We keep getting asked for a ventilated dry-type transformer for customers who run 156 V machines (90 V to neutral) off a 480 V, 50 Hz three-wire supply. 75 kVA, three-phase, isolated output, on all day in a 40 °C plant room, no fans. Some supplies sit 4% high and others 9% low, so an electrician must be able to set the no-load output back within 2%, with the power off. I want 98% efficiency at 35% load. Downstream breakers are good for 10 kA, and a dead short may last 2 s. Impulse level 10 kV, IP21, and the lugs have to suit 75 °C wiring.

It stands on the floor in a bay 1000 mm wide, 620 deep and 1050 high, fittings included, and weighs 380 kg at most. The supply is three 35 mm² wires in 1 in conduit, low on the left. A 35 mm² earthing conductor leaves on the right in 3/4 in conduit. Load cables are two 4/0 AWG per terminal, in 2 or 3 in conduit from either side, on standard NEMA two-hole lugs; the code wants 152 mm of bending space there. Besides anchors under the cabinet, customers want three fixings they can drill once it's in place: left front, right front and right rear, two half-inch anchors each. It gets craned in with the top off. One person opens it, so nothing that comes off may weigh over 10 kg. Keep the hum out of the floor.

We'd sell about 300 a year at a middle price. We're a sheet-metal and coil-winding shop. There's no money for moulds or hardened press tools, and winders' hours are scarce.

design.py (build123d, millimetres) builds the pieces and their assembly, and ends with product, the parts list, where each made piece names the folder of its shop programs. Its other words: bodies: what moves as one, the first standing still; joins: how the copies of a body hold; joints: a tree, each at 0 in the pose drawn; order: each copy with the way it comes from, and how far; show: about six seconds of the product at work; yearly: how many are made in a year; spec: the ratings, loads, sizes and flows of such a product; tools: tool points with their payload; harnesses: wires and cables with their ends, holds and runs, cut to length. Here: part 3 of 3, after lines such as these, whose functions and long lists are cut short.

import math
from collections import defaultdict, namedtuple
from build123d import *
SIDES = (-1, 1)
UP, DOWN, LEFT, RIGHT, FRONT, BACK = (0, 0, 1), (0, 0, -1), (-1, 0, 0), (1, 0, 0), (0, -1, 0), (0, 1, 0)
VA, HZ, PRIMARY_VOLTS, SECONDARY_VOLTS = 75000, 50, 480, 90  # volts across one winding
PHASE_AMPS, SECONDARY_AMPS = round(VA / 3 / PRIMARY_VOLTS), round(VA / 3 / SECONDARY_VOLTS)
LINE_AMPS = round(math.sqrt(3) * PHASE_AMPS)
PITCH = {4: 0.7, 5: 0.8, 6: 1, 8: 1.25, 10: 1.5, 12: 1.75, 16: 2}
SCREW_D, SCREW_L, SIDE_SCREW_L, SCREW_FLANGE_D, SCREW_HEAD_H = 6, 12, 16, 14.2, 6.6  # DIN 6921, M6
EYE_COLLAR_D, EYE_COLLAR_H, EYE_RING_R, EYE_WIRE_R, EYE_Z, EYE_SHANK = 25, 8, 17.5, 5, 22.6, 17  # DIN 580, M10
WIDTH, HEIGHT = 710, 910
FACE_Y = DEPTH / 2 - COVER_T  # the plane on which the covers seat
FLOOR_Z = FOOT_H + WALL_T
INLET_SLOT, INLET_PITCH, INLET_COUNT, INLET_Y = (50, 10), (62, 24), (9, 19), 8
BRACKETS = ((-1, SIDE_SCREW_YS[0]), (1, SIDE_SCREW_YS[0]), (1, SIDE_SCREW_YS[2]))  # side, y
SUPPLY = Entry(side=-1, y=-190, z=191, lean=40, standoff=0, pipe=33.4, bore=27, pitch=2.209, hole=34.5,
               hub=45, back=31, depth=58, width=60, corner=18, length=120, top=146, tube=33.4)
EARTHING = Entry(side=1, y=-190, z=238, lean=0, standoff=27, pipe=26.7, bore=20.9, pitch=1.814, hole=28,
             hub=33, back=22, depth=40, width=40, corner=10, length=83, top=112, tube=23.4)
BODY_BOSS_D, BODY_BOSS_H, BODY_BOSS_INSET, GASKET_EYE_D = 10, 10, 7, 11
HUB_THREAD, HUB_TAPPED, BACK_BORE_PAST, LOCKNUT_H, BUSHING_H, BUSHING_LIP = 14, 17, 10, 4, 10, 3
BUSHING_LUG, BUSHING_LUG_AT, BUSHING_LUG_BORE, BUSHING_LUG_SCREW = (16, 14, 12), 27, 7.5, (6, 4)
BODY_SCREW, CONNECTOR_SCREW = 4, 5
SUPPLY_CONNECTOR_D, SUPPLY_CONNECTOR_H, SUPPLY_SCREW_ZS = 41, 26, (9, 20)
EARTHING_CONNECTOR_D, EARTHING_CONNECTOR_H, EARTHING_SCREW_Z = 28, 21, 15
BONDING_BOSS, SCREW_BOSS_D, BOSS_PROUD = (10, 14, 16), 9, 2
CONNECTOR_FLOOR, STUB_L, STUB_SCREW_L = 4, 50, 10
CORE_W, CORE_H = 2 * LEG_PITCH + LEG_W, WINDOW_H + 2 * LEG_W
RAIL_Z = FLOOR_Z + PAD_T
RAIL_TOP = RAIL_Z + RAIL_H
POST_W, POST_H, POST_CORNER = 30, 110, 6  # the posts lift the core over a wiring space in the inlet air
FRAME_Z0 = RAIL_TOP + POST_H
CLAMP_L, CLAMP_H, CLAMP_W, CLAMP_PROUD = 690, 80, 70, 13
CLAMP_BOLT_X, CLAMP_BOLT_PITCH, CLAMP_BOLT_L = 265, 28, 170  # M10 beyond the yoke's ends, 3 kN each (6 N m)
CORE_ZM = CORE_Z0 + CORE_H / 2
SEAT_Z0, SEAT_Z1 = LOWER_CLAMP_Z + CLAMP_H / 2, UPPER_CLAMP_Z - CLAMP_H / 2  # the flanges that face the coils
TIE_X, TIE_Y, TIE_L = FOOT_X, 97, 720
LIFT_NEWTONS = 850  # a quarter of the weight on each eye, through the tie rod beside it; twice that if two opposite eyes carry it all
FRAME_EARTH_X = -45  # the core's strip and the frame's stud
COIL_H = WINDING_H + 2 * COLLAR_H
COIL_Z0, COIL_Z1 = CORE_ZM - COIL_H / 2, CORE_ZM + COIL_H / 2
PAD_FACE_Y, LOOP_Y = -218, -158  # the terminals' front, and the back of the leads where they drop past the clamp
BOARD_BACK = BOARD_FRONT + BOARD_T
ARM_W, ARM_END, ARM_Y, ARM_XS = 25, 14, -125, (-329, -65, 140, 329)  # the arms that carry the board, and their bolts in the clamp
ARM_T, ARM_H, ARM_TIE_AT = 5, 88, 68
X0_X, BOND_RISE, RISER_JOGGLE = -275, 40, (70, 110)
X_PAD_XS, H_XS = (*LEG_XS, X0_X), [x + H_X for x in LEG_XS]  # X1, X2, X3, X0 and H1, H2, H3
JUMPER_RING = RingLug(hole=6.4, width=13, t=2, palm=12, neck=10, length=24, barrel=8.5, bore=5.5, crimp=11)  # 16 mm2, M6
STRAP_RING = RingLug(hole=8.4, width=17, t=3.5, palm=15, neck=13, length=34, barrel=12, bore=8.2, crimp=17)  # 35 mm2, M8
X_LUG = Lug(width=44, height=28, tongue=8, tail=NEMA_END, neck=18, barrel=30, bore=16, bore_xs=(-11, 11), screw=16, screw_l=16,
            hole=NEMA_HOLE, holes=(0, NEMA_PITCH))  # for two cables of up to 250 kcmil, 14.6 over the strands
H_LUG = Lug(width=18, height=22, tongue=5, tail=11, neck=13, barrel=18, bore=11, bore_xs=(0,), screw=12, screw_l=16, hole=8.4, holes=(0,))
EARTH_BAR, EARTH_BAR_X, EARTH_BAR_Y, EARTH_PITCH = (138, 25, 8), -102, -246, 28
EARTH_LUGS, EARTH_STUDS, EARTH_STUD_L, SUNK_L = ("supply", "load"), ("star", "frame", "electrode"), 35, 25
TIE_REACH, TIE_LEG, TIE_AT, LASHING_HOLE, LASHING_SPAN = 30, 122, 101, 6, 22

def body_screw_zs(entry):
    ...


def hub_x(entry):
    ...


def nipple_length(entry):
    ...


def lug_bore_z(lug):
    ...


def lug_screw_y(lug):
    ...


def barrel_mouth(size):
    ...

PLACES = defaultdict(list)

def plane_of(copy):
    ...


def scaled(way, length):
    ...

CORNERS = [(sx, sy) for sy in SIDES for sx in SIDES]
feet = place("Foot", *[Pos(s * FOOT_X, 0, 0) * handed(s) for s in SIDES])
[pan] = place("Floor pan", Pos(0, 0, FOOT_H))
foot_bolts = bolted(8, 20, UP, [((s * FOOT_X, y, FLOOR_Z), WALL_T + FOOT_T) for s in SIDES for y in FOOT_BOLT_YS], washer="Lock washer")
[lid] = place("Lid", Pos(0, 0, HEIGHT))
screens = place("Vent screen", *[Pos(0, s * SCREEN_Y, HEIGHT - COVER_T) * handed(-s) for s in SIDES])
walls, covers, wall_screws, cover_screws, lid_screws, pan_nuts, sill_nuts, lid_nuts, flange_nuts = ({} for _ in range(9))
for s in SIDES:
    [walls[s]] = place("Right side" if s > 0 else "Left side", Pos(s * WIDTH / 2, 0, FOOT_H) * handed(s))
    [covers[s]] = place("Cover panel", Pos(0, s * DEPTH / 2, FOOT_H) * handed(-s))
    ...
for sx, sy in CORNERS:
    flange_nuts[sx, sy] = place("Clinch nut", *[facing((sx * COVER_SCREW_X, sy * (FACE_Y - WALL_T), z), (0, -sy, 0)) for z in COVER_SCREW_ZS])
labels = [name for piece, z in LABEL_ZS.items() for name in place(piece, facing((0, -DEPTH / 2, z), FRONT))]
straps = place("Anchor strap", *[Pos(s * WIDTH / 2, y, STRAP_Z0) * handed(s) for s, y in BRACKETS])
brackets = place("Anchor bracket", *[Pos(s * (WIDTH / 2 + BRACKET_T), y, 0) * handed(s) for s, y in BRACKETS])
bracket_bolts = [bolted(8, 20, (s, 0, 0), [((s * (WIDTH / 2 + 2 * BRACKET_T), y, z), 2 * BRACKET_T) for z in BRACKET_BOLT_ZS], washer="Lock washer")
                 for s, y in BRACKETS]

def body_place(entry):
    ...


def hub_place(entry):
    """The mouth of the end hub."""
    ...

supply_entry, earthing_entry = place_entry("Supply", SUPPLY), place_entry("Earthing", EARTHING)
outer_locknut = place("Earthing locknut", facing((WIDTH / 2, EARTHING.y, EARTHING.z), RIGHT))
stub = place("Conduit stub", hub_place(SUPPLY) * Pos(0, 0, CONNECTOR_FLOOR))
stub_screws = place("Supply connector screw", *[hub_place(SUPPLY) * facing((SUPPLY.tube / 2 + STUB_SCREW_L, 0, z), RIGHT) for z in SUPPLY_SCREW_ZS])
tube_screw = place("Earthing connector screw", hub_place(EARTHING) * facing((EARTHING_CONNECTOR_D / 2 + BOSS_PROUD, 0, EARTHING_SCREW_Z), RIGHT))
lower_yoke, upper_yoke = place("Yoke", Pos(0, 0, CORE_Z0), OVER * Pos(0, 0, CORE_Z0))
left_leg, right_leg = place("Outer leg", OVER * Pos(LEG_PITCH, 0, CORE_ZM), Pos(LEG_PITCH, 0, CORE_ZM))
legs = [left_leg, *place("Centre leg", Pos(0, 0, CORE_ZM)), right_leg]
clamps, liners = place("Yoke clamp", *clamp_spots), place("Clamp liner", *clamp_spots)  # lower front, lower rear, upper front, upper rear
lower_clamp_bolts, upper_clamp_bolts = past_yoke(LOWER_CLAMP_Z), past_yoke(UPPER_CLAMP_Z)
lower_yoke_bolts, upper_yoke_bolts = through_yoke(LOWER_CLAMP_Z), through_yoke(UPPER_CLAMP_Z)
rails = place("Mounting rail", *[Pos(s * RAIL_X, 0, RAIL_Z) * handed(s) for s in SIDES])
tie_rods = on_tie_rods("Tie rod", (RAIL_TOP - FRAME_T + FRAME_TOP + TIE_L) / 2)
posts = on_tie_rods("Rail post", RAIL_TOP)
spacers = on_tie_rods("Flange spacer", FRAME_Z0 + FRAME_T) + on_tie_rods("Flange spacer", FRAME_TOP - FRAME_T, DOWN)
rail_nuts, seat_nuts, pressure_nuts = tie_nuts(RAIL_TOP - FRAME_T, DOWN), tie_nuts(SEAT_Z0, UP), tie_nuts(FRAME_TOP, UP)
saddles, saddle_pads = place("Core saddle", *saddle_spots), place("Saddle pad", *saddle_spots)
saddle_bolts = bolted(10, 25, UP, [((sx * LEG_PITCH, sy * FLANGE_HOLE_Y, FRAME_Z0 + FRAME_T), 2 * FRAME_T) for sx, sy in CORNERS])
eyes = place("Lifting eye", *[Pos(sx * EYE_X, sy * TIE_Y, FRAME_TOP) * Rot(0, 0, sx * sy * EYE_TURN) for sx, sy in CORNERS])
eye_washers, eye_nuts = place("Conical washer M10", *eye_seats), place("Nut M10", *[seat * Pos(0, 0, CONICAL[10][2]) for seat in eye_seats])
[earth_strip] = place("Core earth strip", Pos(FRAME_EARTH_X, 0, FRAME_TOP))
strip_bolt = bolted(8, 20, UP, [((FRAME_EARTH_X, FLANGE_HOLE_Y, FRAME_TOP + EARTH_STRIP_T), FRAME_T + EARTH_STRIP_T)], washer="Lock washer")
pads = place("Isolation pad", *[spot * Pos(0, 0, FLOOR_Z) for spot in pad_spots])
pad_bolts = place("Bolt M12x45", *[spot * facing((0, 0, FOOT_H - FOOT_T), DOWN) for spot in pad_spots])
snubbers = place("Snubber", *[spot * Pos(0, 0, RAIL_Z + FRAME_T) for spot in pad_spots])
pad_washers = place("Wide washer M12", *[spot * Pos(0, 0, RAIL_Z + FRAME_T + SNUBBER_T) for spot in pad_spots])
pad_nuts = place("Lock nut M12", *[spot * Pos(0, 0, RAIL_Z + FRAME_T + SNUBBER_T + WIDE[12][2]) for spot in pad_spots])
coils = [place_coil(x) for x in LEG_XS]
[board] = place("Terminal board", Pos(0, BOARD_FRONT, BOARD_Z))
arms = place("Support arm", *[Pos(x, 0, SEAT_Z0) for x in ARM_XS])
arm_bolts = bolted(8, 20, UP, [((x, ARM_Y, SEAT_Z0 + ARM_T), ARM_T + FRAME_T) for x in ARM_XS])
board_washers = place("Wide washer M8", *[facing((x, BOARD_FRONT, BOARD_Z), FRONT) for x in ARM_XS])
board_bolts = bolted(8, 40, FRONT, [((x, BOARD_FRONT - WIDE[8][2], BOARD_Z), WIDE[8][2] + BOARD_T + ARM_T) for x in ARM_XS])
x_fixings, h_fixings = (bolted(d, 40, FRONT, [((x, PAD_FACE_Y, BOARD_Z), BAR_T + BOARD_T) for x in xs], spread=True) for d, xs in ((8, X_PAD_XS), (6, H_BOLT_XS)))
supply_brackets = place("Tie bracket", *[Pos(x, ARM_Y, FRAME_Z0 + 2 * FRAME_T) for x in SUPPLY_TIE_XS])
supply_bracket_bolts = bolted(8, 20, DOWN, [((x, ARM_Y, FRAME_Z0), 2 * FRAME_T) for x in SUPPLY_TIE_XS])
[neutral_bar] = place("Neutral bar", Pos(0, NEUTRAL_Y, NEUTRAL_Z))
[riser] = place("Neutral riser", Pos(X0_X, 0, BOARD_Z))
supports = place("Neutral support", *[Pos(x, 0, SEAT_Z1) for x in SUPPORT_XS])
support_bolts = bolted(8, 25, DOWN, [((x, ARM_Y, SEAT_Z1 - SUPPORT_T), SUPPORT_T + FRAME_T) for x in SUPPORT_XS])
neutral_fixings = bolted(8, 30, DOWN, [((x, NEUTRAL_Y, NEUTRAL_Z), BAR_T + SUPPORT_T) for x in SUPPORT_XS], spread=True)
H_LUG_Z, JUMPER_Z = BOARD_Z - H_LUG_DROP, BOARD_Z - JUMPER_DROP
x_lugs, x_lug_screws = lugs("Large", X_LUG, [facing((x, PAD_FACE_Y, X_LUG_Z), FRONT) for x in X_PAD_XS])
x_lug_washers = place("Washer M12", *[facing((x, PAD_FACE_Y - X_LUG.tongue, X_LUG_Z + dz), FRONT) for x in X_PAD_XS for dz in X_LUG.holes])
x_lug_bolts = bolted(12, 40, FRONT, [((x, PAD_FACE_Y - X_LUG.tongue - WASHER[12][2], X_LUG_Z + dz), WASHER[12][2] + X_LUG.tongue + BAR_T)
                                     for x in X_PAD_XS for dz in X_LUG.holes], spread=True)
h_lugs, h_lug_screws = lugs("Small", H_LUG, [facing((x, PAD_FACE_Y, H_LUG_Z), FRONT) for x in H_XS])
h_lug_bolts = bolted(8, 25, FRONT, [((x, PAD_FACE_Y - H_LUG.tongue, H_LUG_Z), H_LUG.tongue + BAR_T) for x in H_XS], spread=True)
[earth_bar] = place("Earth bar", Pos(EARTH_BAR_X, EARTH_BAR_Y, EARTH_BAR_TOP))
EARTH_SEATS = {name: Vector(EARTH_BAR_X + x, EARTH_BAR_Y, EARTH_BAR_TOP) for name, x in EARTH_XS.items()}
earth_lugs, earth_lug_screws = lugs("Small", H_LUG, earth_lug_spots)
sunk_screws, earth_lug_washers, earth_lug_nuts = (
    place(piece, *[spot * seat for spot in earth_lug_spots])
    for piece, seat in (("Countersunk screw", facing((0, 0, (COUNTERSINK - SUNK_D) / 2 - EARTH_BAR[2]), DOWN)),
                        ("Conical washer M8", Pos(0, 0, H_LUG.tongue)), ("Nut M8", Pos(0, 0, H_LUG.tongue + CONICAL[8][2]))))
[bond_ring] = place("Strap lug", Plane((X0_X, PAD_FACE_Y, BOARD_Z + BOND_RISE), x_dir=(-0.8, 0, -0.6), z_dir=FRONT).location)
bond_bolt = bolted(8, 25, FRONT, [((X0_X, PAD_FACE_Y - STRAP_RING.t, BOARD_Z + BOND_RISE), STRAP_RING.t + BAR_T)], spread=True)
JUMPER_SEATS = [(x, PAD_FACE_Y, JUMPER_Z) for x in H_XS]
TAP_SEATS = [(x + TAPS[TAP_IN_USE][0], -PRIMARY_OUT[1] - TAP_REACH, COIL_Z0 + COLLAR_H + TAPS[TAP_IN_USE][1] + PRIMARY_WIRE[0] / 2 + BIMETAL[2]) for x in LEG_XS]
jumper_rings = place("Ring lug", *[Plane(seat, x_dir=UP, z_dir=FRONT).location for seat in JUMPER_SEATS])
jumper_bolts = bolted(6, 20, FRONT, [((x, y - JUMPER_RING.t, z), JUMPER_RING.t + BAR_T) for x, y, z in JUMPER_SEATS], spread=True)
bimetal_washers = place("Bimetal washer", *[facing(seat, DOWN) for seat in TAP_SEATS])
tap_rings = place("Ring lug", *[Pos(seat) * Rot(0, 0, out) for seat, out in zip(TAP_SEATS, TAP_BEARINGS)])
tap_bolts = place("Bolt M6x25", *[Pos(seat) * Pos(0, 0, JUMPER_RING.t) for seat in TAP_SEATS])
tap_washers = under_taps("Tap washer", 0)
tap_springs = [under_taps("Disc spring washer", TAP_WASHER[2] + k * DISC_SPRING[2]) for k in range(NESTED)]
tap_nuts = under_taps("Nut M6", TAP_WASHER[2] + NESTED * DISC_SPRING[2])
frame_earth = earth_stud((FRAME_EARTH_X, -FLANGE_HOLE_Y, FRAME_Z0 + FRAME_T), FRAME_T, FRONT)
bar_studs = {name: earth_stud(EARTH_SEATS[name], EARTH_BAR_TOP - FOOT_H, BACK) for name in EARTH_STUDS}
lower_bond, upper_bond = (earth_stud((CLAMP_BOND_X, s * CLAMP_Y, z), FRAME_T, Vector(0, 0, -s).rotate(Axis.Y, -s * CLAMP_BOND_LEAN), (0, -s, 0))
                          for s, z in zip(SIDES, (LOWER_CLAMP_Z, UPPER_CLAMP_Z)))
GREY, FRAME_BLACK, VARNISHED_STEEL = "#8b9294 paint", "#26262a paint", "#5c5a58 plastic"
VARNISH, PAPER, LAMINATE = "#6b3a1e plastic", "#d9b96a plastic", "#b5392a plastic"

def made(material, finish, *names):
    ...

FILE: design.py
def bought(what, material, finish, grams, *threads):
    return {"bought": what, "material": material, "finish": finish, "grams": grams, **({"threads": list(threads)} if threads else {})}


def thread(male, d, pitch, start, end):
    return {"male": male, "d": d, "pitch": pitch, "from": list(start), "to": list(end)}


def entry_pieces(kind, entry, size, boss_x, screw_zs, grams, bushing):
    """The fittings of one conduit entry; grams: body, cover, nipple, locknut, connector; bushing: kind, material, finish, grams."""
    def pipe(male, z0, z1):
        return thread(male, entry.pipe, entry.pitch, (0, 0, z0), (0, 0, z1))

    face, deep = entry.back + entry.depth, HUB_TAPPED
    hubs = [thread(False, entry.pipe, entry.pitch, (0, 0, 0), (deep, 0, 0)),
            thread(False, entry.pipe, entry.pitch, (hub_x(entry), 0, entry.top), (hub_x(entry), 0, entry.top - deep))]
    bosses = [thread(False, BODY_SCREW, PITCH[BODY_SCREW], (face, 0, z), (face - BODY_BOSS_H, 0, z)) for z in body_screw_zs(entry)]
    set_screws = [thread(False, CONNECTOR_SCREW, PITCH[CONNECTOR_SCREW], (boss_x, 0, z), (entry.tube / 2, 0, z)) for z in screw_zs]
    return {f"{kind} conduit body": bought(f"conduit body type LB, trade size {size}", "aluminium A380", "#85878b paint", grams[0], *hubs, *bosses),
            f"{kind} body gasket": bought(f"conduit body gasket, trade size {size}", "rubber CR", "grey rubber", 2),
            f"{kind} body cover": bought(f"conduit body cover, trade size {size}", "aluminium 5052-H32", "aluminium", grams[1]),
            f"{kind} nipple": bought(f"conduit nipple, trade size {size}", "mild steel S235", "zinc steel", grams[2], pipe(True, 0, nipple_length(entry))),
            f"{kind} locknut": bought(f"conduit locknut, trade size {size}", "mild steel S235", "zinc steel", grams[3], pipe(False, 0, LOCKNUT_H)),
            f"{kind} bushing": bought(f"{bushing[0]} conduit bushing, trade size {size}", *bushing[1:], pipe(False, 0, BUSHING_H - BUSHING_LIP)),
            f"{kind} connector": bought(f"set-screw conduit connector, trade size {size}", "zinc", "zinc steel", grams[4], pipe(True, 0, -HUB_THREAD), *set_screws)}


def lug_pieces(kind, lug, what, grams):
    tapped = [thread(False, lug.screw, PITCH[lug.screw], (x, lug_screw_y(lug), lug.height), (x, lug_screw_y(lug), lug_bore_z(lug))) for x in lug.bore_xs]
    return {f"{kind} lug": bought(what, "aluminium 6061-T6", "aluminium", grams, *tapped), f"{kind} lug screw": {"bought": f"ISO4026 M{lug.screw}x{lug.screw_l}"}}


pieces = {
    **made("steel DC01", GREY, "Floor pan", "Left side", "Right side", "Cover panel", "Lid", "Vent screen"),
    **made("mild steel S235", GREY, "Foot"),
    **made("mild steel S235", "zinc steel", "Anchor strap", "Anchor bracket", "Tie bracket"),
    **made("mild steel S235", FRAME_BLACK, "Yoke clamp", "Flange spacer", "Mounting rail", "Rail post", "Core saddle", "Support arm"),
    **made("phenolic laminate", "black plastic", "Equipment tag"),
    **made("aluminium 1050-H14", "aluminium", "Nameplate"),
    **made("polyester film", "white plastic", "Danger label", "Notice label"),
    **made("polyester film", "light grey plastic", "Enclosure label"),
    **made("grain-oriented electrical steel", VARNISHED_STEEL, "Yoke", "Outer leg", "Centre leg"),
    **made("aramid paper", PAPER, "Clamp liner"),
    **made("copper ETP", "tinned copper", "Core earth strip", "Earth bar"),
    **made("rubber CR", "black rubber", "Isolation pad", "Snubber"),
    **made("silicone HTV", "red rubber", "Coil cushion"),
    **made("insulation winding", VARNISH, "Winding tube", "Barrier", "Secondary collar", "Primary collar"),
    **made("insulation winding", "#b9792a plastic", "End band"),
    **made("aluminium winding", PAPER, "Secondary winding", "Primary winding"),
    # The pultruded grade is glass polyester of class 220, like the aramid and the varnish
    **made("pultruded GRP", "#c9a26b plastic", "Duct stick", "Corner stick", "Taper stick", "Lead packer", "Coil block", "Top block", "Leg wedge", "Neutral support"),
    **made("filament-wound GRP", "#c9a26b plastic", "Bolt sleeve", "Insulating washer"),
    **made("GPO-3 laminate", LAMINATE, "Saddle pad", "Terminal board"),
    **made("aluminium 6101-T6", "aluminium", "Line lead", "Primary terminal", "Neutral riser", "Neutral bar"),
    **made("aluminium 1350", "aluminium", "Neutral lead"),
    **entry_pieces("Supply", SUPPLY, "1", SUPPLY_CONNECTOR_D / 2 + BOSS_PROUD, SUPPLY_SCREW_ZS, (355, 34, 68, 17, 150),
                   ("insulated-throat grounding", "zinc", "zinc steel", 48)),
    **entry_pieces("Earthing", EARTHING, "3/4", EARTHING_CONNECTOR_D / 2 + BOSS_PROUD, [EARTHING_SCREW_Z], (157, 15, 92, 14, 52),
                   ("insulating", "PA6", "black plastic", 6)),
    "Conduit stub": bought("rigid steel conduit, trade size 1, cut off", "mild steel S235", "zinc steel", 126),
    "Body cover screw": {"bought": "ISO7045 M4x10"},
    "Supply connector screw": {"bought": "ISO7045 M5x10"},
    "Earthing connector screw": {"bought": "ISO7045 M5x6"},
    **lug_pieces("Large", X_LUG, "tin-plated twin-barrel set-screw cable lug, 2 x 250 kcmil (127 mm2), 600 V, NEMA two-hole", 123),
    **lug_pieces("Small", H_LUG, "tin-plated set-screw cable lug, 50 mm2, 600 V, for M8", 17),
    "Ring lug": bought("tinned crimp ring lug, 16 mm2, for M6", "copper", "tinned copper", 7),
    "Strap lug": bought("tinned crimp ring lug, 35 mm2, for M8", "copper", "tinned copper", 21),
    "Lifting eye": bought("lifting eye bolt DIN 580 M10", "mild steel S235", "zinc steel", 110, thread(True, 10, PITCH[10], (0, 0, 0), (0, 0, -EYE_SHANK))),
    "Tie rod": {"bought": f"ROD M10x{TIE_L}"},
    **{name: bought(f"serrated hexagon flange screw DIN 6921 M6x{length}", "bolt steel 23MnB4", "zinc steel", 8, thread(True, SCREW_D, PITCH[SCREW_D], (0, 0, 0), (0, 0, -length)))
       for name, length in (("Cover screw", SCREW_L), ("Lid screw", SCREW_L), ("Side screw", SIDE_SCREW_L))},
    "Earth stud": {"bought": f"ISO4017 M8x{EARTH_STUD_L}"},
    "Countersunk screw": {"bought": f"ISO10642 M8x{SUNK_L}"},
    "Clinch nut": {"bought": "CLINCH M6"},
    **{name: {"bought": name.replace(kind, standard)} for name in PLACES
       for kind, standard in (("Bolt", "ISO4017"), ("Nut", "ISO4032"), ("Lock nut", "ISO7040"), ("Washer", "ISO7089")) if name.startswith(f"{kind} M")},
    **{f"Conical washer M{d}": bought(f"conical washer DIN 6796 M{d}", "spring steel", "zinc steel", grams) for d, grams in ((6, 1.4), (8, 3.1), (10, 6.5), (12, 12.4))},
    "Lock washer M8": bought("toothed lock washer DIN 6798 M8", "spring steel", "zinc steel", 0.8),
    **{f"Wide washer M{d}": bought(f"wide washer ISO 7093 M{d}", "mild steel S235", "zinc steel", grams) for d, grams in ((6, 2.8), (8, 6.2), (12, 22))},
    "Contact washer M10": bought("serrated conical contact washer NF E 25-511 M10", "spring steel", "zinc steel", 3.7),
    "Bimetal washer": bought("copper-clad aluminium washer, for M6", "aluminium 1050-H14", "copper", 2),
    "Tap washer": bought("extra wide washer ISO 7094 M6", "mild steel S235", "zinc steel", 5.4),
    "Disc spring washer": bought("disc spring washer 18 x 6.2 x 0.8", "spring steel", "blackened steel", 1.4),
}


def joined(how, names, *others):
    return [[name, other, how] for name in names for other in others]


def coil_joins(coil, leg):
    [tube], [secondary], [barrier], [primary] = coil["tube"], coil["secondary"], coil["barrier"], coil["primary"]
    inner, middle, main, outer = coil["sticks"]
    return [*joined("glue", inner, tube, secondary),
            *joined("glue", middle + coil["secondary collars"], secondary),
            *joined("glue", main + coil["corner sticks"], secondary, barrier),
            *joined("glue", coil["neutral packers"], tube, *coil["neutral lead"]),
            *joined("glue", coil["line packers"], barrier, *coil["line lead"]),
            *joined("glue", [barrier] + outer + coil["taper sticks"] + coil["primary collars"] + coil["bands"], primary),
            *joined("glue", coil["wedges"], tube, leg),
            *joined("glue", coil["lower blocks"], coil["secondary collars"][0]),
            *joined("glue", coil["upper blocks"], coil["secondary collars"][1]),
            *[[cushion, top, "glue"] for cushion, top in zip(coil["cushions"], coil["upper blocks"])],  # silicone adhesive
            *joined("weld", coil["neutral lead"] + coil["line lead"], secondary),
            *joined("weld", coil["terminal"], primary)]


joins = [*[join for coil, leg in zip(coils, legs) for join in coil_joins(coil, leg)],
         *joined("glue", legs, lower_yoke, upper_yoke),
         *joined("glue", liners[:2] + saddle_pads, lower_yoke), *joined("glue", liners[2:], upper_yoke),
         *[[sleeve, bolt, "glue"] for through in (lower_yoke_bolts, upper_yoke_bolts) for sleeve, bolt in zip(through["sleeves"], through["bolts"].bolts)],
         *joined("weld", [riser, *[coil["neutral lead"][0] for coil in coils]], neutral_bar),  # TIG
         *[[spacer, clamps[k // 2], "weld"] for k, spacer in enumerate(spacers)], *[[post, rails[k % 2], "weld"] for k, post in enumerate(posts)],  # MIG, before painting
         *joined("weld", screens, lid),  # spot welds, before coating
         *joined("glue", labels, covers[-1]),  # acrylic adhesive film
         # The nuts are clinched: their knurl drives the sheet into an undercut, and the shank has no interference
         *[join for s in SIDES for join in joined("press", pan_nuts[s] + sill_nuts[s], pan)],
         *[join for s in SIDES for join in joined("press", lid_nuts[s] + flange_nuts[s, -1] + flange_nuts[s, 1], walls[s])]]


def put(names, way, travel):
    return {"put": list(names), "from": list(way), "travel": travel}


def put_round(names, *moves):
    """Several straight moves, each (way, travel), from the place outward."""
    return {"put": list(names), "path": [scaled(*move) for move in moves]}


def from_both_faces(names, *moves):
    """Four corner copies that reach their seats through the open side of the front or rear channel."""
    return [put_round(names[:2], *moves, (FRONT, 200)), put_round(names[2:], *moves, (BACK, 200))]


def wound(names):
    return {"put": list(names), "in_place": "wound"}


def group(name, first, *steps):
    return {"group": name, "steps": [{"put": list(first)}, *steps]}


def tighten(bolting, reach=24):
    back = scaled(bolting.way, -1)
    return [put(bolting.bolts, bolting.way, bolting.length + 2), *[put(names, back, reach) for names in (bolting.spreaders, bolting.washers, bolting.nuts) if names]]


def tighten_behind(bolting, reach):
    """Washers and nut go round the edge of a terminal."""
    return [tighten(bolting)[0], *[put_round(names, (BACK, reach), (RIGHT, 34), (FRONT, 120)) for names in (bolting.spreaders, bolting.washers, bolting.nuts)]]


def squeeze_yoke(through, ends, *meanwhile):
    """All six bolts go in loose; their nuts are tightened last, from the middle outward."""
    *middle, middle_nuts = tighten(through["bolts"], CLAMP_W)
    *outer, outer_nuts = tighten(ends["bolts"], CLAMP_W + 10)
    return [put(through["sleeves"], BACK, CLAMP_BOLT_L), *[put(names, (0, s, 0), CLAMP_W) for s, names in through["insulators"].items()],
            put(through["head washers"] + ends["head washers"], BACK, CLAMP_W), *middle, *outer, *meanwhile, middle_nuts, outer_nuts]


def lock_stud(parts):
    way = plane_of(*parts["lug"]).z_dir
    return [put(parts[key], side * way, EARTH_STUD_L + 2) for key, side in (("head washer", -1), ("stud", -1), ("toothed washer", 1), ("fixing nut", 1))]


def fit_ring(parts):
    return [put(parts[key], plane_of(*parts["lug"]).z_dir, EARTH_STUD_L) for key in ("lug", "washer", "nut")]


def of_coils(key):
    return [name for coil in coils for name in coil[key]]


def coil_order(name, coil):
    """From the tube outward."""
    # Leads and terminal are welded to the free conductor ahead of the mandrel, and the sticks and collars go in as the layers build up
    inner, middle, main, outer = coil["sticks"]
    behind_pad = (FRONT, 65), (UP, COIL_H + 30)
    return group(name, coil["tube"], put(inner, UP, COIL_H + 10), put(coil["neutral lead"], FRONT, 30), put(coil["line lead"], FRONT, 100),
                 wound(coil["secondary"]), put(middle, DOWN, COIL_H + 10), wound(coil["secondary collars"]),
                 put(main + coil["corner sticks"] + coil["neutral packers"], UP, COIL_H + 10), put_round(coil["line packers"], *behind_pad),
                 wound(coil["barrier"]), put_round(outer[:3], *behind_pad), put(outer[3:], BACK, 30), put(coil["terminal"], FRONT, 80),
                 wound(coil["primary"]), put(coil["taper sticks"], UP, COIL_H + 10), wound(coil["primary collars"]), wound(coil["bands"]))


def entry_order(name, entry, parts, *more):
    out, up = (entry.side, 0, 0), tuple(Plane(hub_place(entry)).z_dir)
    inward = scaled(out, -1)
    return [group(name, parts["body"], put(parts["nipple"], inward, 20), put(parts["connector"], up, 20), *more),
            put([f"@{name}"], out, 30), *[put_round(parts[key], (inward, 36), (FRONT, 120)) for key in ("locknut", "bushing")]]


def close_entry(entry, parts):
    return [put(parts[key], (entry.side, 0, 0), 15) for key in ("gasket", "cover", "screws")]


def clamp_order(name, k, *more):
    return group(name, [clamps[k]], put(spacers[2 * k:2 * k + 2], (0, SIDES[k % 2], 0), CLAMP_W), *more)


def fit_eyes(k):
    """An upper clamp takes its lifting eyes on the bench."""
    pair = slice(2 * k, 2 * k + 2)
    return [put(eyes[pair], UP, 20), *[put_round(names[pair], (DOWN, 15), ((0, SIDES[k], 0), CLAMP_W)) for names in (eye_washers, eye_nuts)]]


# Ring lugs are crimped to their cables first, and each set screw is run down only once its cable is in
order = [
    *[coil_order(f"coil {phase}", coil) for phase, coil in zip("ABC", coils)],
    clamp_order("front bottom clamp", 0, *lock_stud(frame_earth), *lock_stud(lower_bond)), clamp_order("rear bottom clamp", 1),
    clamp_order("front top clamp", 2, *fit_eyes(0), put(supports, DOWN, 20), *tighten(support_bolts)),
    clamp_order("rear top clamp", 3, *fit_eyes(1), *lock_stud(upper_bond)),
    *[group(name, [rails[k]], put(posts[k::2], UP, 20)) for k, name in enumerate(("left rail", "right rail"))],

    group("core and coils", [lower_yoke], put(legs, UP, 100),
          put([liners[0]], FRONT, 30), put(["@front bottom clamp"], FRONT, 30), put([liners[1]], BACK, 30), put(["@rear bottom clamp"], BACK, 30),
          *squeeze_yoke(lower_yoke_bolts, lower_clamp_bolts),
          put(saddle_pads, DOWN, 30), put(saddles, DOWN, 30), *from_both_faces(saddle_bolts.bolts, (UP, 27)), *tighten(saddle_bolts)[1:],
          put(["@left rail"], DOWN, 30), put(["@right rail"], DOWN, 30), put(tie_rods, UP, 220),
          *[put(names, DOWN, 20) for names in rail_nuts], *[put(names, UP, TIE_L) for names in seat_nuts],
          put(supply_brackets, FRONT, 60), *tighten(supply_bracket_bolts), put(arms, FRONT, 60), *tighten(arm_bolts),
          put(of_coils("lower blocks"), UP, 40), *[put([f"@coil {phase}"], UP, CORE_H + POST_H) for phase in "ABC"],
          put(of_coils("wedges"), UP, CORE_H), put_round([board], (UP, 100), (FRONT, 60)), put(board_washers, FRONT, 20), *tighten(board_bolts, 18),
          put([neutral_bar], UP, 120), put([riser], FRONT, 80), *tighten(x_fixings, 18), *tighten(h_fixings, 18),
          put([upper_yoke], UP, 120), put(of_coils("upper blocks"), UP, 120), put(of_coils("cushions"), UP, 120),
          put(liners[2:], UP, 100), put(["@front top clamp"], UP, 110), put(["@rear top clamp"], UP, 110), put([earth_strip], UP, 60),
          *squeeze_yoke(upper_yoke_bolts, upper_clamp_bolts, *[put(names, UP, 20) for names in pressure_nuts]), *tighten(strip_bolt), *tighten(neutral_fixings),
          # Here the contact faces and studs are masked, and the whole is varnished and baked; lugs, cables and neoprene come after.
          put(x_lugs + h_lugs, FRONT, 20), put(x_lug_washers, FRONT, 20), tighten(x_lug_bolts)[0],
          *[put_round(names, (BACK, reach), (DOWN, 30), (LEFT, 42), (DOWN, 90), (FRONT, 120)) for names, reach in zip(x_lug_bolts[1:4], (24, 21, 18))], *tighten(h_lug_bolts),
          put(x_lug_screws + h_lug_screws, FRONT, 24), put([bond_ring], FRONT, 20), *tighten_behind(bond_bolt, 18), put(jumper_rings, FRONT, 20), *tighten_behind(jumper_bolts, 14),
          put(bimetal_washers, FRONT, 40), put(tap_rings, FRONT, 40), put(tap_bolts, UP, 27), *[put(names, DOWN, 16) for names in (tap_washers, *tap_springs, tap_nuts)],
          *fit_ring(frame_earth), *fit_ring(lower_bond), *fit_ring(upper_bond)),
    group("floor", [pan], *[put(nuts, way, 10) for s in SIDES for nuts, way in ((pan_nuts[s], (-s, 0, 0)), (sill_nuts[s], (0, -s, 0)))]),
    {"put": feet}, put(["@floor"], UP, 30), *tighten(foot_bolts),
    group("earth bar", [earth_bar], put(sunk_screws, DOWN, SUNK_L + 2), *[put(names, UP, SUNK_L) for names in (earth_lugs, earth_lug_washers, earth_lug_nuts, earth_lug_screws)]),
    put(["@earth bar"], UP, 60), *[step for fit in (lock_stud, fit_ring) for stud in bar_studs.values() for step in fit(stud)],
    put(pads, UP, 20), put(["@core and coils"], UP, 100),
    *[put_round([bolt], (DOWN, 47), ((sx, 0, 0), 60)) for bolt, (sx, _) in zip(pad_bolts, CORNERS)],
    *[step for names in (snubbers, pad_washers, pad_nuts) for step in from_both_faces(names, (UP, 50))],
    *[step for s, name in zip(SIDES, ("left wall", "right wall")) for step in (
        group(name, [walls[s]], put(lid_nuts[s], (-s, 0, 0), 10), put(flange_nuts[s, -1], BACK, 10), put(flange_nuts[s, 1], FRONT, 10)),
        put([f"@{name}"], (s, 0, 0), 60))],
    *[step for k, (s, _) in enumerate(BRACKETS) for step in (
        group(f"anchor {k + 1}", [straps[k]], put([brackets[k]], (s, 0, 0), 20), *tighten(bracket_bolts[k])), put([f"@anchor {k + 1}"], (s, 0, 0), 30))],
    *[put(wall_screws[s], (s, 0, 0), 20) for s in SIDES],
    # Both conduit entries are delivered loose; they go on at the site, with the front cover off, once the floor anchors are in.
    *entry_order("supply entry", SUPPLY, supply_entry, put(stub, Plane(hub_place(SUPPLY)).z_dir, 40), put(stub_screws, LEFT, 15)),
    *entry_order("earthing entry", EARTHING, earthing_entry, put(tube_screw, RIGHT, 15), put(outer_locknut, LEFT, 25)),
    *close_entry(SUPPLY, supply_entry), *close_entry(EARTHING, earthing_entry),
    # The lid goes on while the sides can still give, and sets their width; the covers' wide holes take up the rest.
    group("roof", [lid], put(screens, DOWN, 70)),
    put(["@roof"], UP, 110), *[put(lid_screws[s], (s, 0, 0), 20) for s in SIDES],
    *[step for s in reversed(SIDES) for step in (put([covers[s]], (0, s, 0), 100), put(cover_screws[s], (0, s, 0), 20))],
    put(labels, FRONT, 10),
]

# ================================================================ What comes off for service

UNSCREWED = 360 * SCREW_L / PITCH[SCREW_D]
PANEL_OFF, PANEL_ASIDE, LID_OFF = 600, -110, 300
Cover = namedtuple("Cover", "name copies screws at way travel")
COVERS = (Cover("front panel", [covers[-1], *labels], cover_screws[-1], (0, -FACE_Y, CORE_ZM), FRONT, PANEL_OFF),
          Cover("rear panel", [covers[1]], cover_screws[1], (0, FACE_Y, CORE_ZM), BACK, PANEL_OFF),
          Cover("lid", [lid, *screens], lid_screws[-1] + lid_screws[1], (0, 0, HEIGHT), UP, LID_OFF))


def screws_at(turn, *which):
    return {f"{cover.name} screw {k + 1}": turn for cover in which for k in range(len(cover.screws))}


bodies, joints = {"frame": [pan]}, []
for cover in COVERS:
    for name, screw in zip(screws_at(0, cover), cover.screws):
        seat = plane_of(screw)
        bodies[name] = [screw]
        joints.append({"name": name, "type": "screw", "on": "frame", "moves": name, "at": list(seat.origin), "axis": list(seat.z_dir),
                       "pitch": PITCH[SCREW_D], "range": [0, UNSCREWED], "comes_out": True})
    bodies[cover.name] = cover.copies
    joints.append({"name": cover.name, "type": "slide", "on": "frame", "moves": cover.name, "at": list(cover.at), "axis": list(cover.way),
                   "range": [0, cover.travel], "comes_out": True, "after": screws_at(UNSCREWED, cover),
                   "lifts_off": cover.way == UP})  # with its screws out, only its weight keeps the lid on the sides
    if cover.way == FRONT:
        joints[-1].update(type="turn-slide", at=[-WIDTH / 2, -FACE_Y, CORE_ZM], about=list(UP), range={"slide": [0, cover.travel], "turn": [PANEL_ASIDE, 0]})
        joints[-1]["after"]["front panel.slide"] = cover.travel

# ================================================================ Wiring
# Supply: 480 V, three-phase, 90 A from an outside switch with 125 A fuses, through the left conduit to the lugs H1, H2 and H3.
#   Its three wires are 35 mm2 (2 AWG THHN, 90 C): 115 A at 75 C terminals and 118 A in a room at 40 C, against 1.25 x 90 = 113 A; 125 A is the next fuse size.
#   They fill 39% of the bore. The rigid steel conduit is their earth conductor (NEC 250.118), bonded from its bushing to the earth bar.
# Delta, 52 A a phase: terminal, primary winding, tap, jumper, terminal of the previous phase.
# Star, 278 A a phase: lug X0, riser, neutral bar, neutral lead, secondary winding, line lead, lug X1, X2 or X3.
# Load: 156Y/90 V, 278 A. The switchboard stands apart, so these lines end at the lugs X0 to X3 and an earth lug;
#   the installer's conduit comes in at a 3 in knockout, and its cables pass under the core and the leads' loops and rise into the lugs.
#   They are two of 107 mm2 (4/0 AWG THHN) a phase: 460 A at 75 C terminals and 378 A in one conduit at 40 C, against 1.25 x 278 = 347 A.
# Earth: core, strip, upper rear clamp, clamp bond, lower front clamp, strap across the rubber pads, earth bar, right conduit, the site's electrode.
#   Each end of fine-stranded wire is crimped in a ring lug on a stud of its own; the set-screw lugs take building wire only.
# The bonding jumper earths the star point, so that an earth fault on the load side has a way back.
# The site's wires go on outside; they are drawn as far as their conduit

EARTH_WIRE = "35 mm2 green-yellow flex 600 V"  # a secondary earth fault, 6.2 kA for 2 s, needs 61 mm2: all but the earthing conductor have still to become 70 mm2
HOT_EARTH_WIRE = "35 mm2 green-yellow silicone 600 V"  # beside the coils
JUMPER_L, LONG_JUMPER_LS = 320, (172, 205, 245)  # slack enough to reach every tap
EARTH_STRAP_L, CLAMP_BOND_LS, BOND_LS, CONDUIT_BOND_L, ELECTRODE_LS = 226, (322, 165), (380, 62, 107), 226, (130, 186, 364)
ENTRY_L, TRUNK_LS, TAIL_LS = 358, (180, 215), (216, 240, 232)
JUMPER_R, EARTH_R, TRUNK_RS = 4, 5, (10, 10, 5)  # half the thickness of what each tie holds


def ring(on, lug, size=JUMPER_RING):
    """The strands are crimped in the barrel, and the cable leaves along its axis."""
    seat = plane_of(lug)
    mouth = seat.from_local_coords(barrel_mouth(size))
    return {"on": on, "drawn": lug, "by": f"ring M{int(size.hole)}", "at": list(mouth - seat.z_dir * size.bore / 2), "pins": {"1": list(mouth)},
            "out": list(seat.x_dir), "row": list(seat.z_dir)}


def tied(bracket, radius, along):
    """A tie round the wires and the leg of a tie bracket."""
    return {"tie": bracket, "at": list(plane_of(bracket).from_local_coords((0, -TIE_REACH - radius, -TIE_AT))), "along": list(along)}


def floor_tie(column, along):
    """A tie through two of the floor's slots, round the web between them, behind the load cables' space; columns count from the middle."""
    return {"tie": pan, "at": [column * INLET_PITCH[0], FLOOR_RUN_Y, FLOOR_Z + EARTH_R], "along": list(along)}


def on_stud(parts):
    return ring(*parts["stud"], *parts["lug"], STRAP_RING)


def jumper(k):
    """From terminal k to the tap in use on the next coil; the long one that closes the delta is tied to the two middle arms, above the board."""
    n = (k + 1) % len(coils)
    (x0, y, _), (x1, _, z1) = JUMPER_SEATS[k], TAP_SEATS[n]
    if n:
        ties, way = {}, [JUMPER_L, [x0, y - 6, z1 - 30], [x0 + 12, y - 6, z1 + 45], [x0 + 64, y, z1 + 58], [x1 - 62, y + 8, z1 + 12]]
    else:
        tie_z = SEAT_Z0 + ARM_TIE_AT
        ties = {name: {"tie": arms[i], "at": [ARM_XS[i], BOARD_BACK - JUMPER_R, tie_z], "along": list(LEFT)} for name, i in (("right tie", 2), ("left tie", 1))}
        way = [LONG_JUMPER_LS[0], [x0 - 14, y, tie_z - 4], "right tie", LONG_JUMPER_LS[1], "left tie",
               LONG_JUMPER_LS[2], [x1 + 80, y + 20, z1 - 35], [x1 + 92, y + 25, z1 + 55], [x1 + 50, y + 18, z1 + 60]]
    return {"name": f"Tap jumper {k + 1}", "after": tap_nuts[n],
            "ends": {"terminal": ring(*coils[k]["terminal"], jumper_rings[k]), "tap": ring(*coils[n]["primary"], tap_rings[n])},
            "holds": ties,
            "runs": [{"via": ["terminal", *way, "tap"], "dressed": True}],
            "wires": [[f"H{k + 1}", "terminal.1", "tap.1", "16 mm2 white silicone 600 V", PHASE_AMPS]]}


FLOOR_RUN_Y = INLET_Y - (INLET_COUNT[1] / 2 - 2) * INLET_PITCH[1]  # the web behind the second row of slots
STRAP_Y = EARTH_BAR_Y + 60  # in front of the supply's wires
earth_strap = {"name": "Earth strap", "after": pad_nuts[-1],
               "ends": {"frame": on_stud(frame_earth), "bar": on_stud(bar_studs["frame"])},
               "runs": [{"via": ["frame", EARTH_STRAP_L, [FRAME_EARTH_X - 3, STRAP_Y, FRAME_Z0 - 10], [FRAME_EARTH_X - 5, STRAP_Y - 6, RAIL_TOP + 20], "bar"], "dressed": True}],
               "wires": [["PE", "frame.1", "bar.1", EARTH_WIRE]]}

clamp_bond = {"name": "Clamp bond", "after": upper_bond["nut"][0],
              "ends": {"upper": on_stud(upper_bond), "lower": on_stud(lower_bond)},
              "holds": {"tie": {"tie": tie_rods[1], "at": [TIE_X + 4, 10 - TIE_Y, CORE_ZM - 60], "along": list(DOWN)}},
              "runs": [{"via": ["upper", CLAMP_BOND_LS[0], [TIE_X + 4, 45, COIL_Z1], "tie", CLAMP_BOND_LS[1], [TIE_X + 4, -62, COIL_Z0], "lower"],
                        "cover": "green sleeve", "dressed": True}],  # glass sleeving
              "wires": [["PE", "upper.1", "lower.1", HOT_EARTH_WIRE]]}


def in_body(entry, x, z):
    return list((body_place(entry) * Pos(x, 0, z)).position)


STUB_TOP = SUPPLY.top + CONNECTOR_FLOOR + STUB_L
STRANDS_AT = lug_bore_z(H_LUG) - 2  # the set screw presses the strands to the floor of the bore
H_WIRE_Y, LUG_MOUTH = PAD_FACE_Y - STRANDS_AT, H_LUG.neck + H_LUG.barrel

# The wires run under the leads' loops, taped against chafing and tied to three brackets; one leaves after each tie and rises into its lug.
supply_ties = [tied(bracket, radius, RIGHT) for bracket, radius in zip(supply_brackets, TRUNK_RS)]
TRUNK_Z = supply_ties[0]["at"][2]
supply_tails = {
    "name": "Supply tails", "after": supply_entry["bushing"][0],
    "ends": {"conduit": {"by": "open", "at": in_body(SUPPLY, hub_x(SUPPLY), STUB_TOP + 4), "out": list(-Plane(hub_place(SUPPLY)).z_dir)},
             **{f"H{k + 1}": {"on": lug, "by": "screw", "at": [x, H_WIRE_Y, H_LUG_Z - LUG_MOUTH], "out": list(DOWN)} for k, (x, lug) in enumerate(zip(H_XS, h_lugs))}},
    "holds": {f"tie {k + 1}": tie for k, tie in enumerate(supply_ties)},
    "runs": [{"via": ["conduit", ENTRY_L, *[in_body(SUPPLY, *p) for p in ((hub_x(SUPPLY), SUPPLY.top), (hub_x(SUPPLY), 100), (68, 35), (40, 0), (0, 0), (-25, 0))],
                      "tie 1"], "dressed": True},
             {"via": ["tie 1", TRUNK_LS[0], "tie 2", TRUNK_LS[1], "tie 3"], "cover": "tape", "dressed": True},
             *[{"via": [f"tie {k + 1}", TAIL_LS[k], [x - 45, STRAP_Y + 4, TRUNK_Z], [x - 6, H_WIRE_Y + 8, TRUNK_Z + 22], f"H{k + 1}"], "dressed": True}
               for k, x in enumerate(H_XS)]],
    "wires": [[f"H{k + 1}", f"conduit.{k + 1}", f"H{k + 1}.1", "35 mm2 black 600 V", LINE_AMPS] for k in range(3)]}

BUSHING_MOUTH = plane_of(supply_entry["bushing"][0]).from_local_coords((-BUSHING_LUG_AT, 0, BUSHING_LUG[2]))
conduit_bond = {
    "name": "Conduit bond", "after": supply_entry["bushing"][0],
    "ends": {"bushing": {"on": supply_entry["bushing"][0], "by": "screw", "at": list(BUSHING_MOUTH), "out": list(RIGHT)},
             "bar": {"on": earth_lugs[0], "by": "screw", "at": list(EARTH_SEATS["supply"] + (0, LUG_MOUTH, STRANDS_AT)), "out": list(BACK)}},
    "runs": [{"via": ["bushing", CONDUIT_BOND_L, *[list(BUSHING_MOUTH + step) for step in ((32, 3, -26), (55, 14, -64), (145, 32, -78))], "bar"], "dressed": True}],
    "wires": [["PE", "bushing.1", "bar.1", "16 mm2 green-yellow 600 V"]]}

BOND_DROP_X, BOND_DROP_Y = X0_X - 45, PAD_FACE_Y - 16
bonding_jumper = {
    "name": "Bonding jumper", "after": pad_nuts[-1],
    "ends": {"X0": ring(riser, bond_ring, STRAP_RING), "bar": on_stud(bar_studs["star"])},
    "holds": {"tie 1": floor_tie(-4, RIGHT), "tie 2": floor_tie(-3, RIGHT)},
    "runs": [{"via": ["X0", BOND_LS[0], [BOND_DROP_X, BOND_DROP_Y, JUMPER_Z], [BOND_DROP_X, BOND_DROP_Y, RAIL_TOP], [X0_X - 20, STRAP_Y - 20, RAIL_Z],
                      "tie 1", BOND_LS[1], "tie 2", BOND_LS[2], "bar"], "dressed": True}],
    "wires": [["PE", "X0.1", "bar.1", EARTH_WIRE]]}

electrode_conductor = {
    "name": "Earthing conductor", "after": earthing_entry["bushing"][0],
    "ends": {"bar": on_stud(bar_studs["electrode"]), "conduit": {"by": "open", "at": in_body(EARTHING, hub_x(EARTHING), EARTHING.top), "out": list(DOWN)}},
    "holds": {"tie 1": floor_tie(1, RIGHT), "tie 2": floor_tie(4, RIGHT)},
    "runs": [{"via": ["bar", ELECTRODE_LS[0], "tie 1", ELECTRODE_LS[1], "tie 2", ELECTRODE_LS[2], [H_XS[-1] + 12, STRAP_Y, RAIL_TOP],
                      *[in_body(EARTHING, *p) for p in ((-62, -6), (0, -2), (hub_x(EARTHING) + 3, 4), (hub_x(EARTHING) + 3, 60))], "conduit"], "dressed": True}],
    "wires": [["PE", "bar.1", "conduit.1", EARTH_WIRE]]}

product = {
    "name": "Ventilated dry-type transformer, 75 kVA, three-phase",
    "yearly": 300,
    "pieces": pieces,
    "bodies": bodies,
    "joins": joins,
    "joints": joints,
    "harnesses": [*[jumper(k) for k in range(len(coils))], clamp_bond, earth_strap, bonding_jumper, supply_tails, conduit_bond, electrode_conductor],
    "order": order,
    "show": [{"move": screws_at(UNSCREWED, *COVERS), "seconds": 0.8},
             {"move": {"front panel.slide": PANEL_OFF / 2, "rear panel": PANEL_OFF / 2, "lid": LID_OFF}, "seconds": 1.2},
             {"move": {"front panel.turn": PANEL_ASIDE}, "seconds": 1.6},
             {"move": {"front panel.turn": 0}, "seconds": 1.4},
             {"move": {"front panel.slide": 0, "rear panel": 0, "lid": 0}, "seconds": 1},
             {"move": screws_at(0, *COVERS), "seconds": 0.6}],
    "spec": {"size": [904, 551, 910],  # over the anchor brackets and the feet
             "grams": 329000,
             "volts": PRIMARY_VOLTS, "amps": LINE_AMPS, "hz": HZ, "ka": 6.2, "bil_kv": 10, "cooling": "AN", "ip": 21,
             "watts_lost": 2100,  # worked out for full load, with the windings 105 to 125 K over a room at 40 C; their class 220 allows 150 K
             "loads": [{"on": eye, "newtons": LIFT_NEWTONS, "way": list(UP)} for eye in eyes],
             "mates": [*[[lead, "NEMA pad 2"] for lead in of_coils("line lead") + [riser]], [x_lugs[0], "NEMA lug 2"], [h_lugs[0], "lug M8"], [earth_lugs[0], "lug M8"]],
             "swap": {"pull": list(UP), "grip": eyes[0], "release": "lid", "live": False, "tools": True}},
}
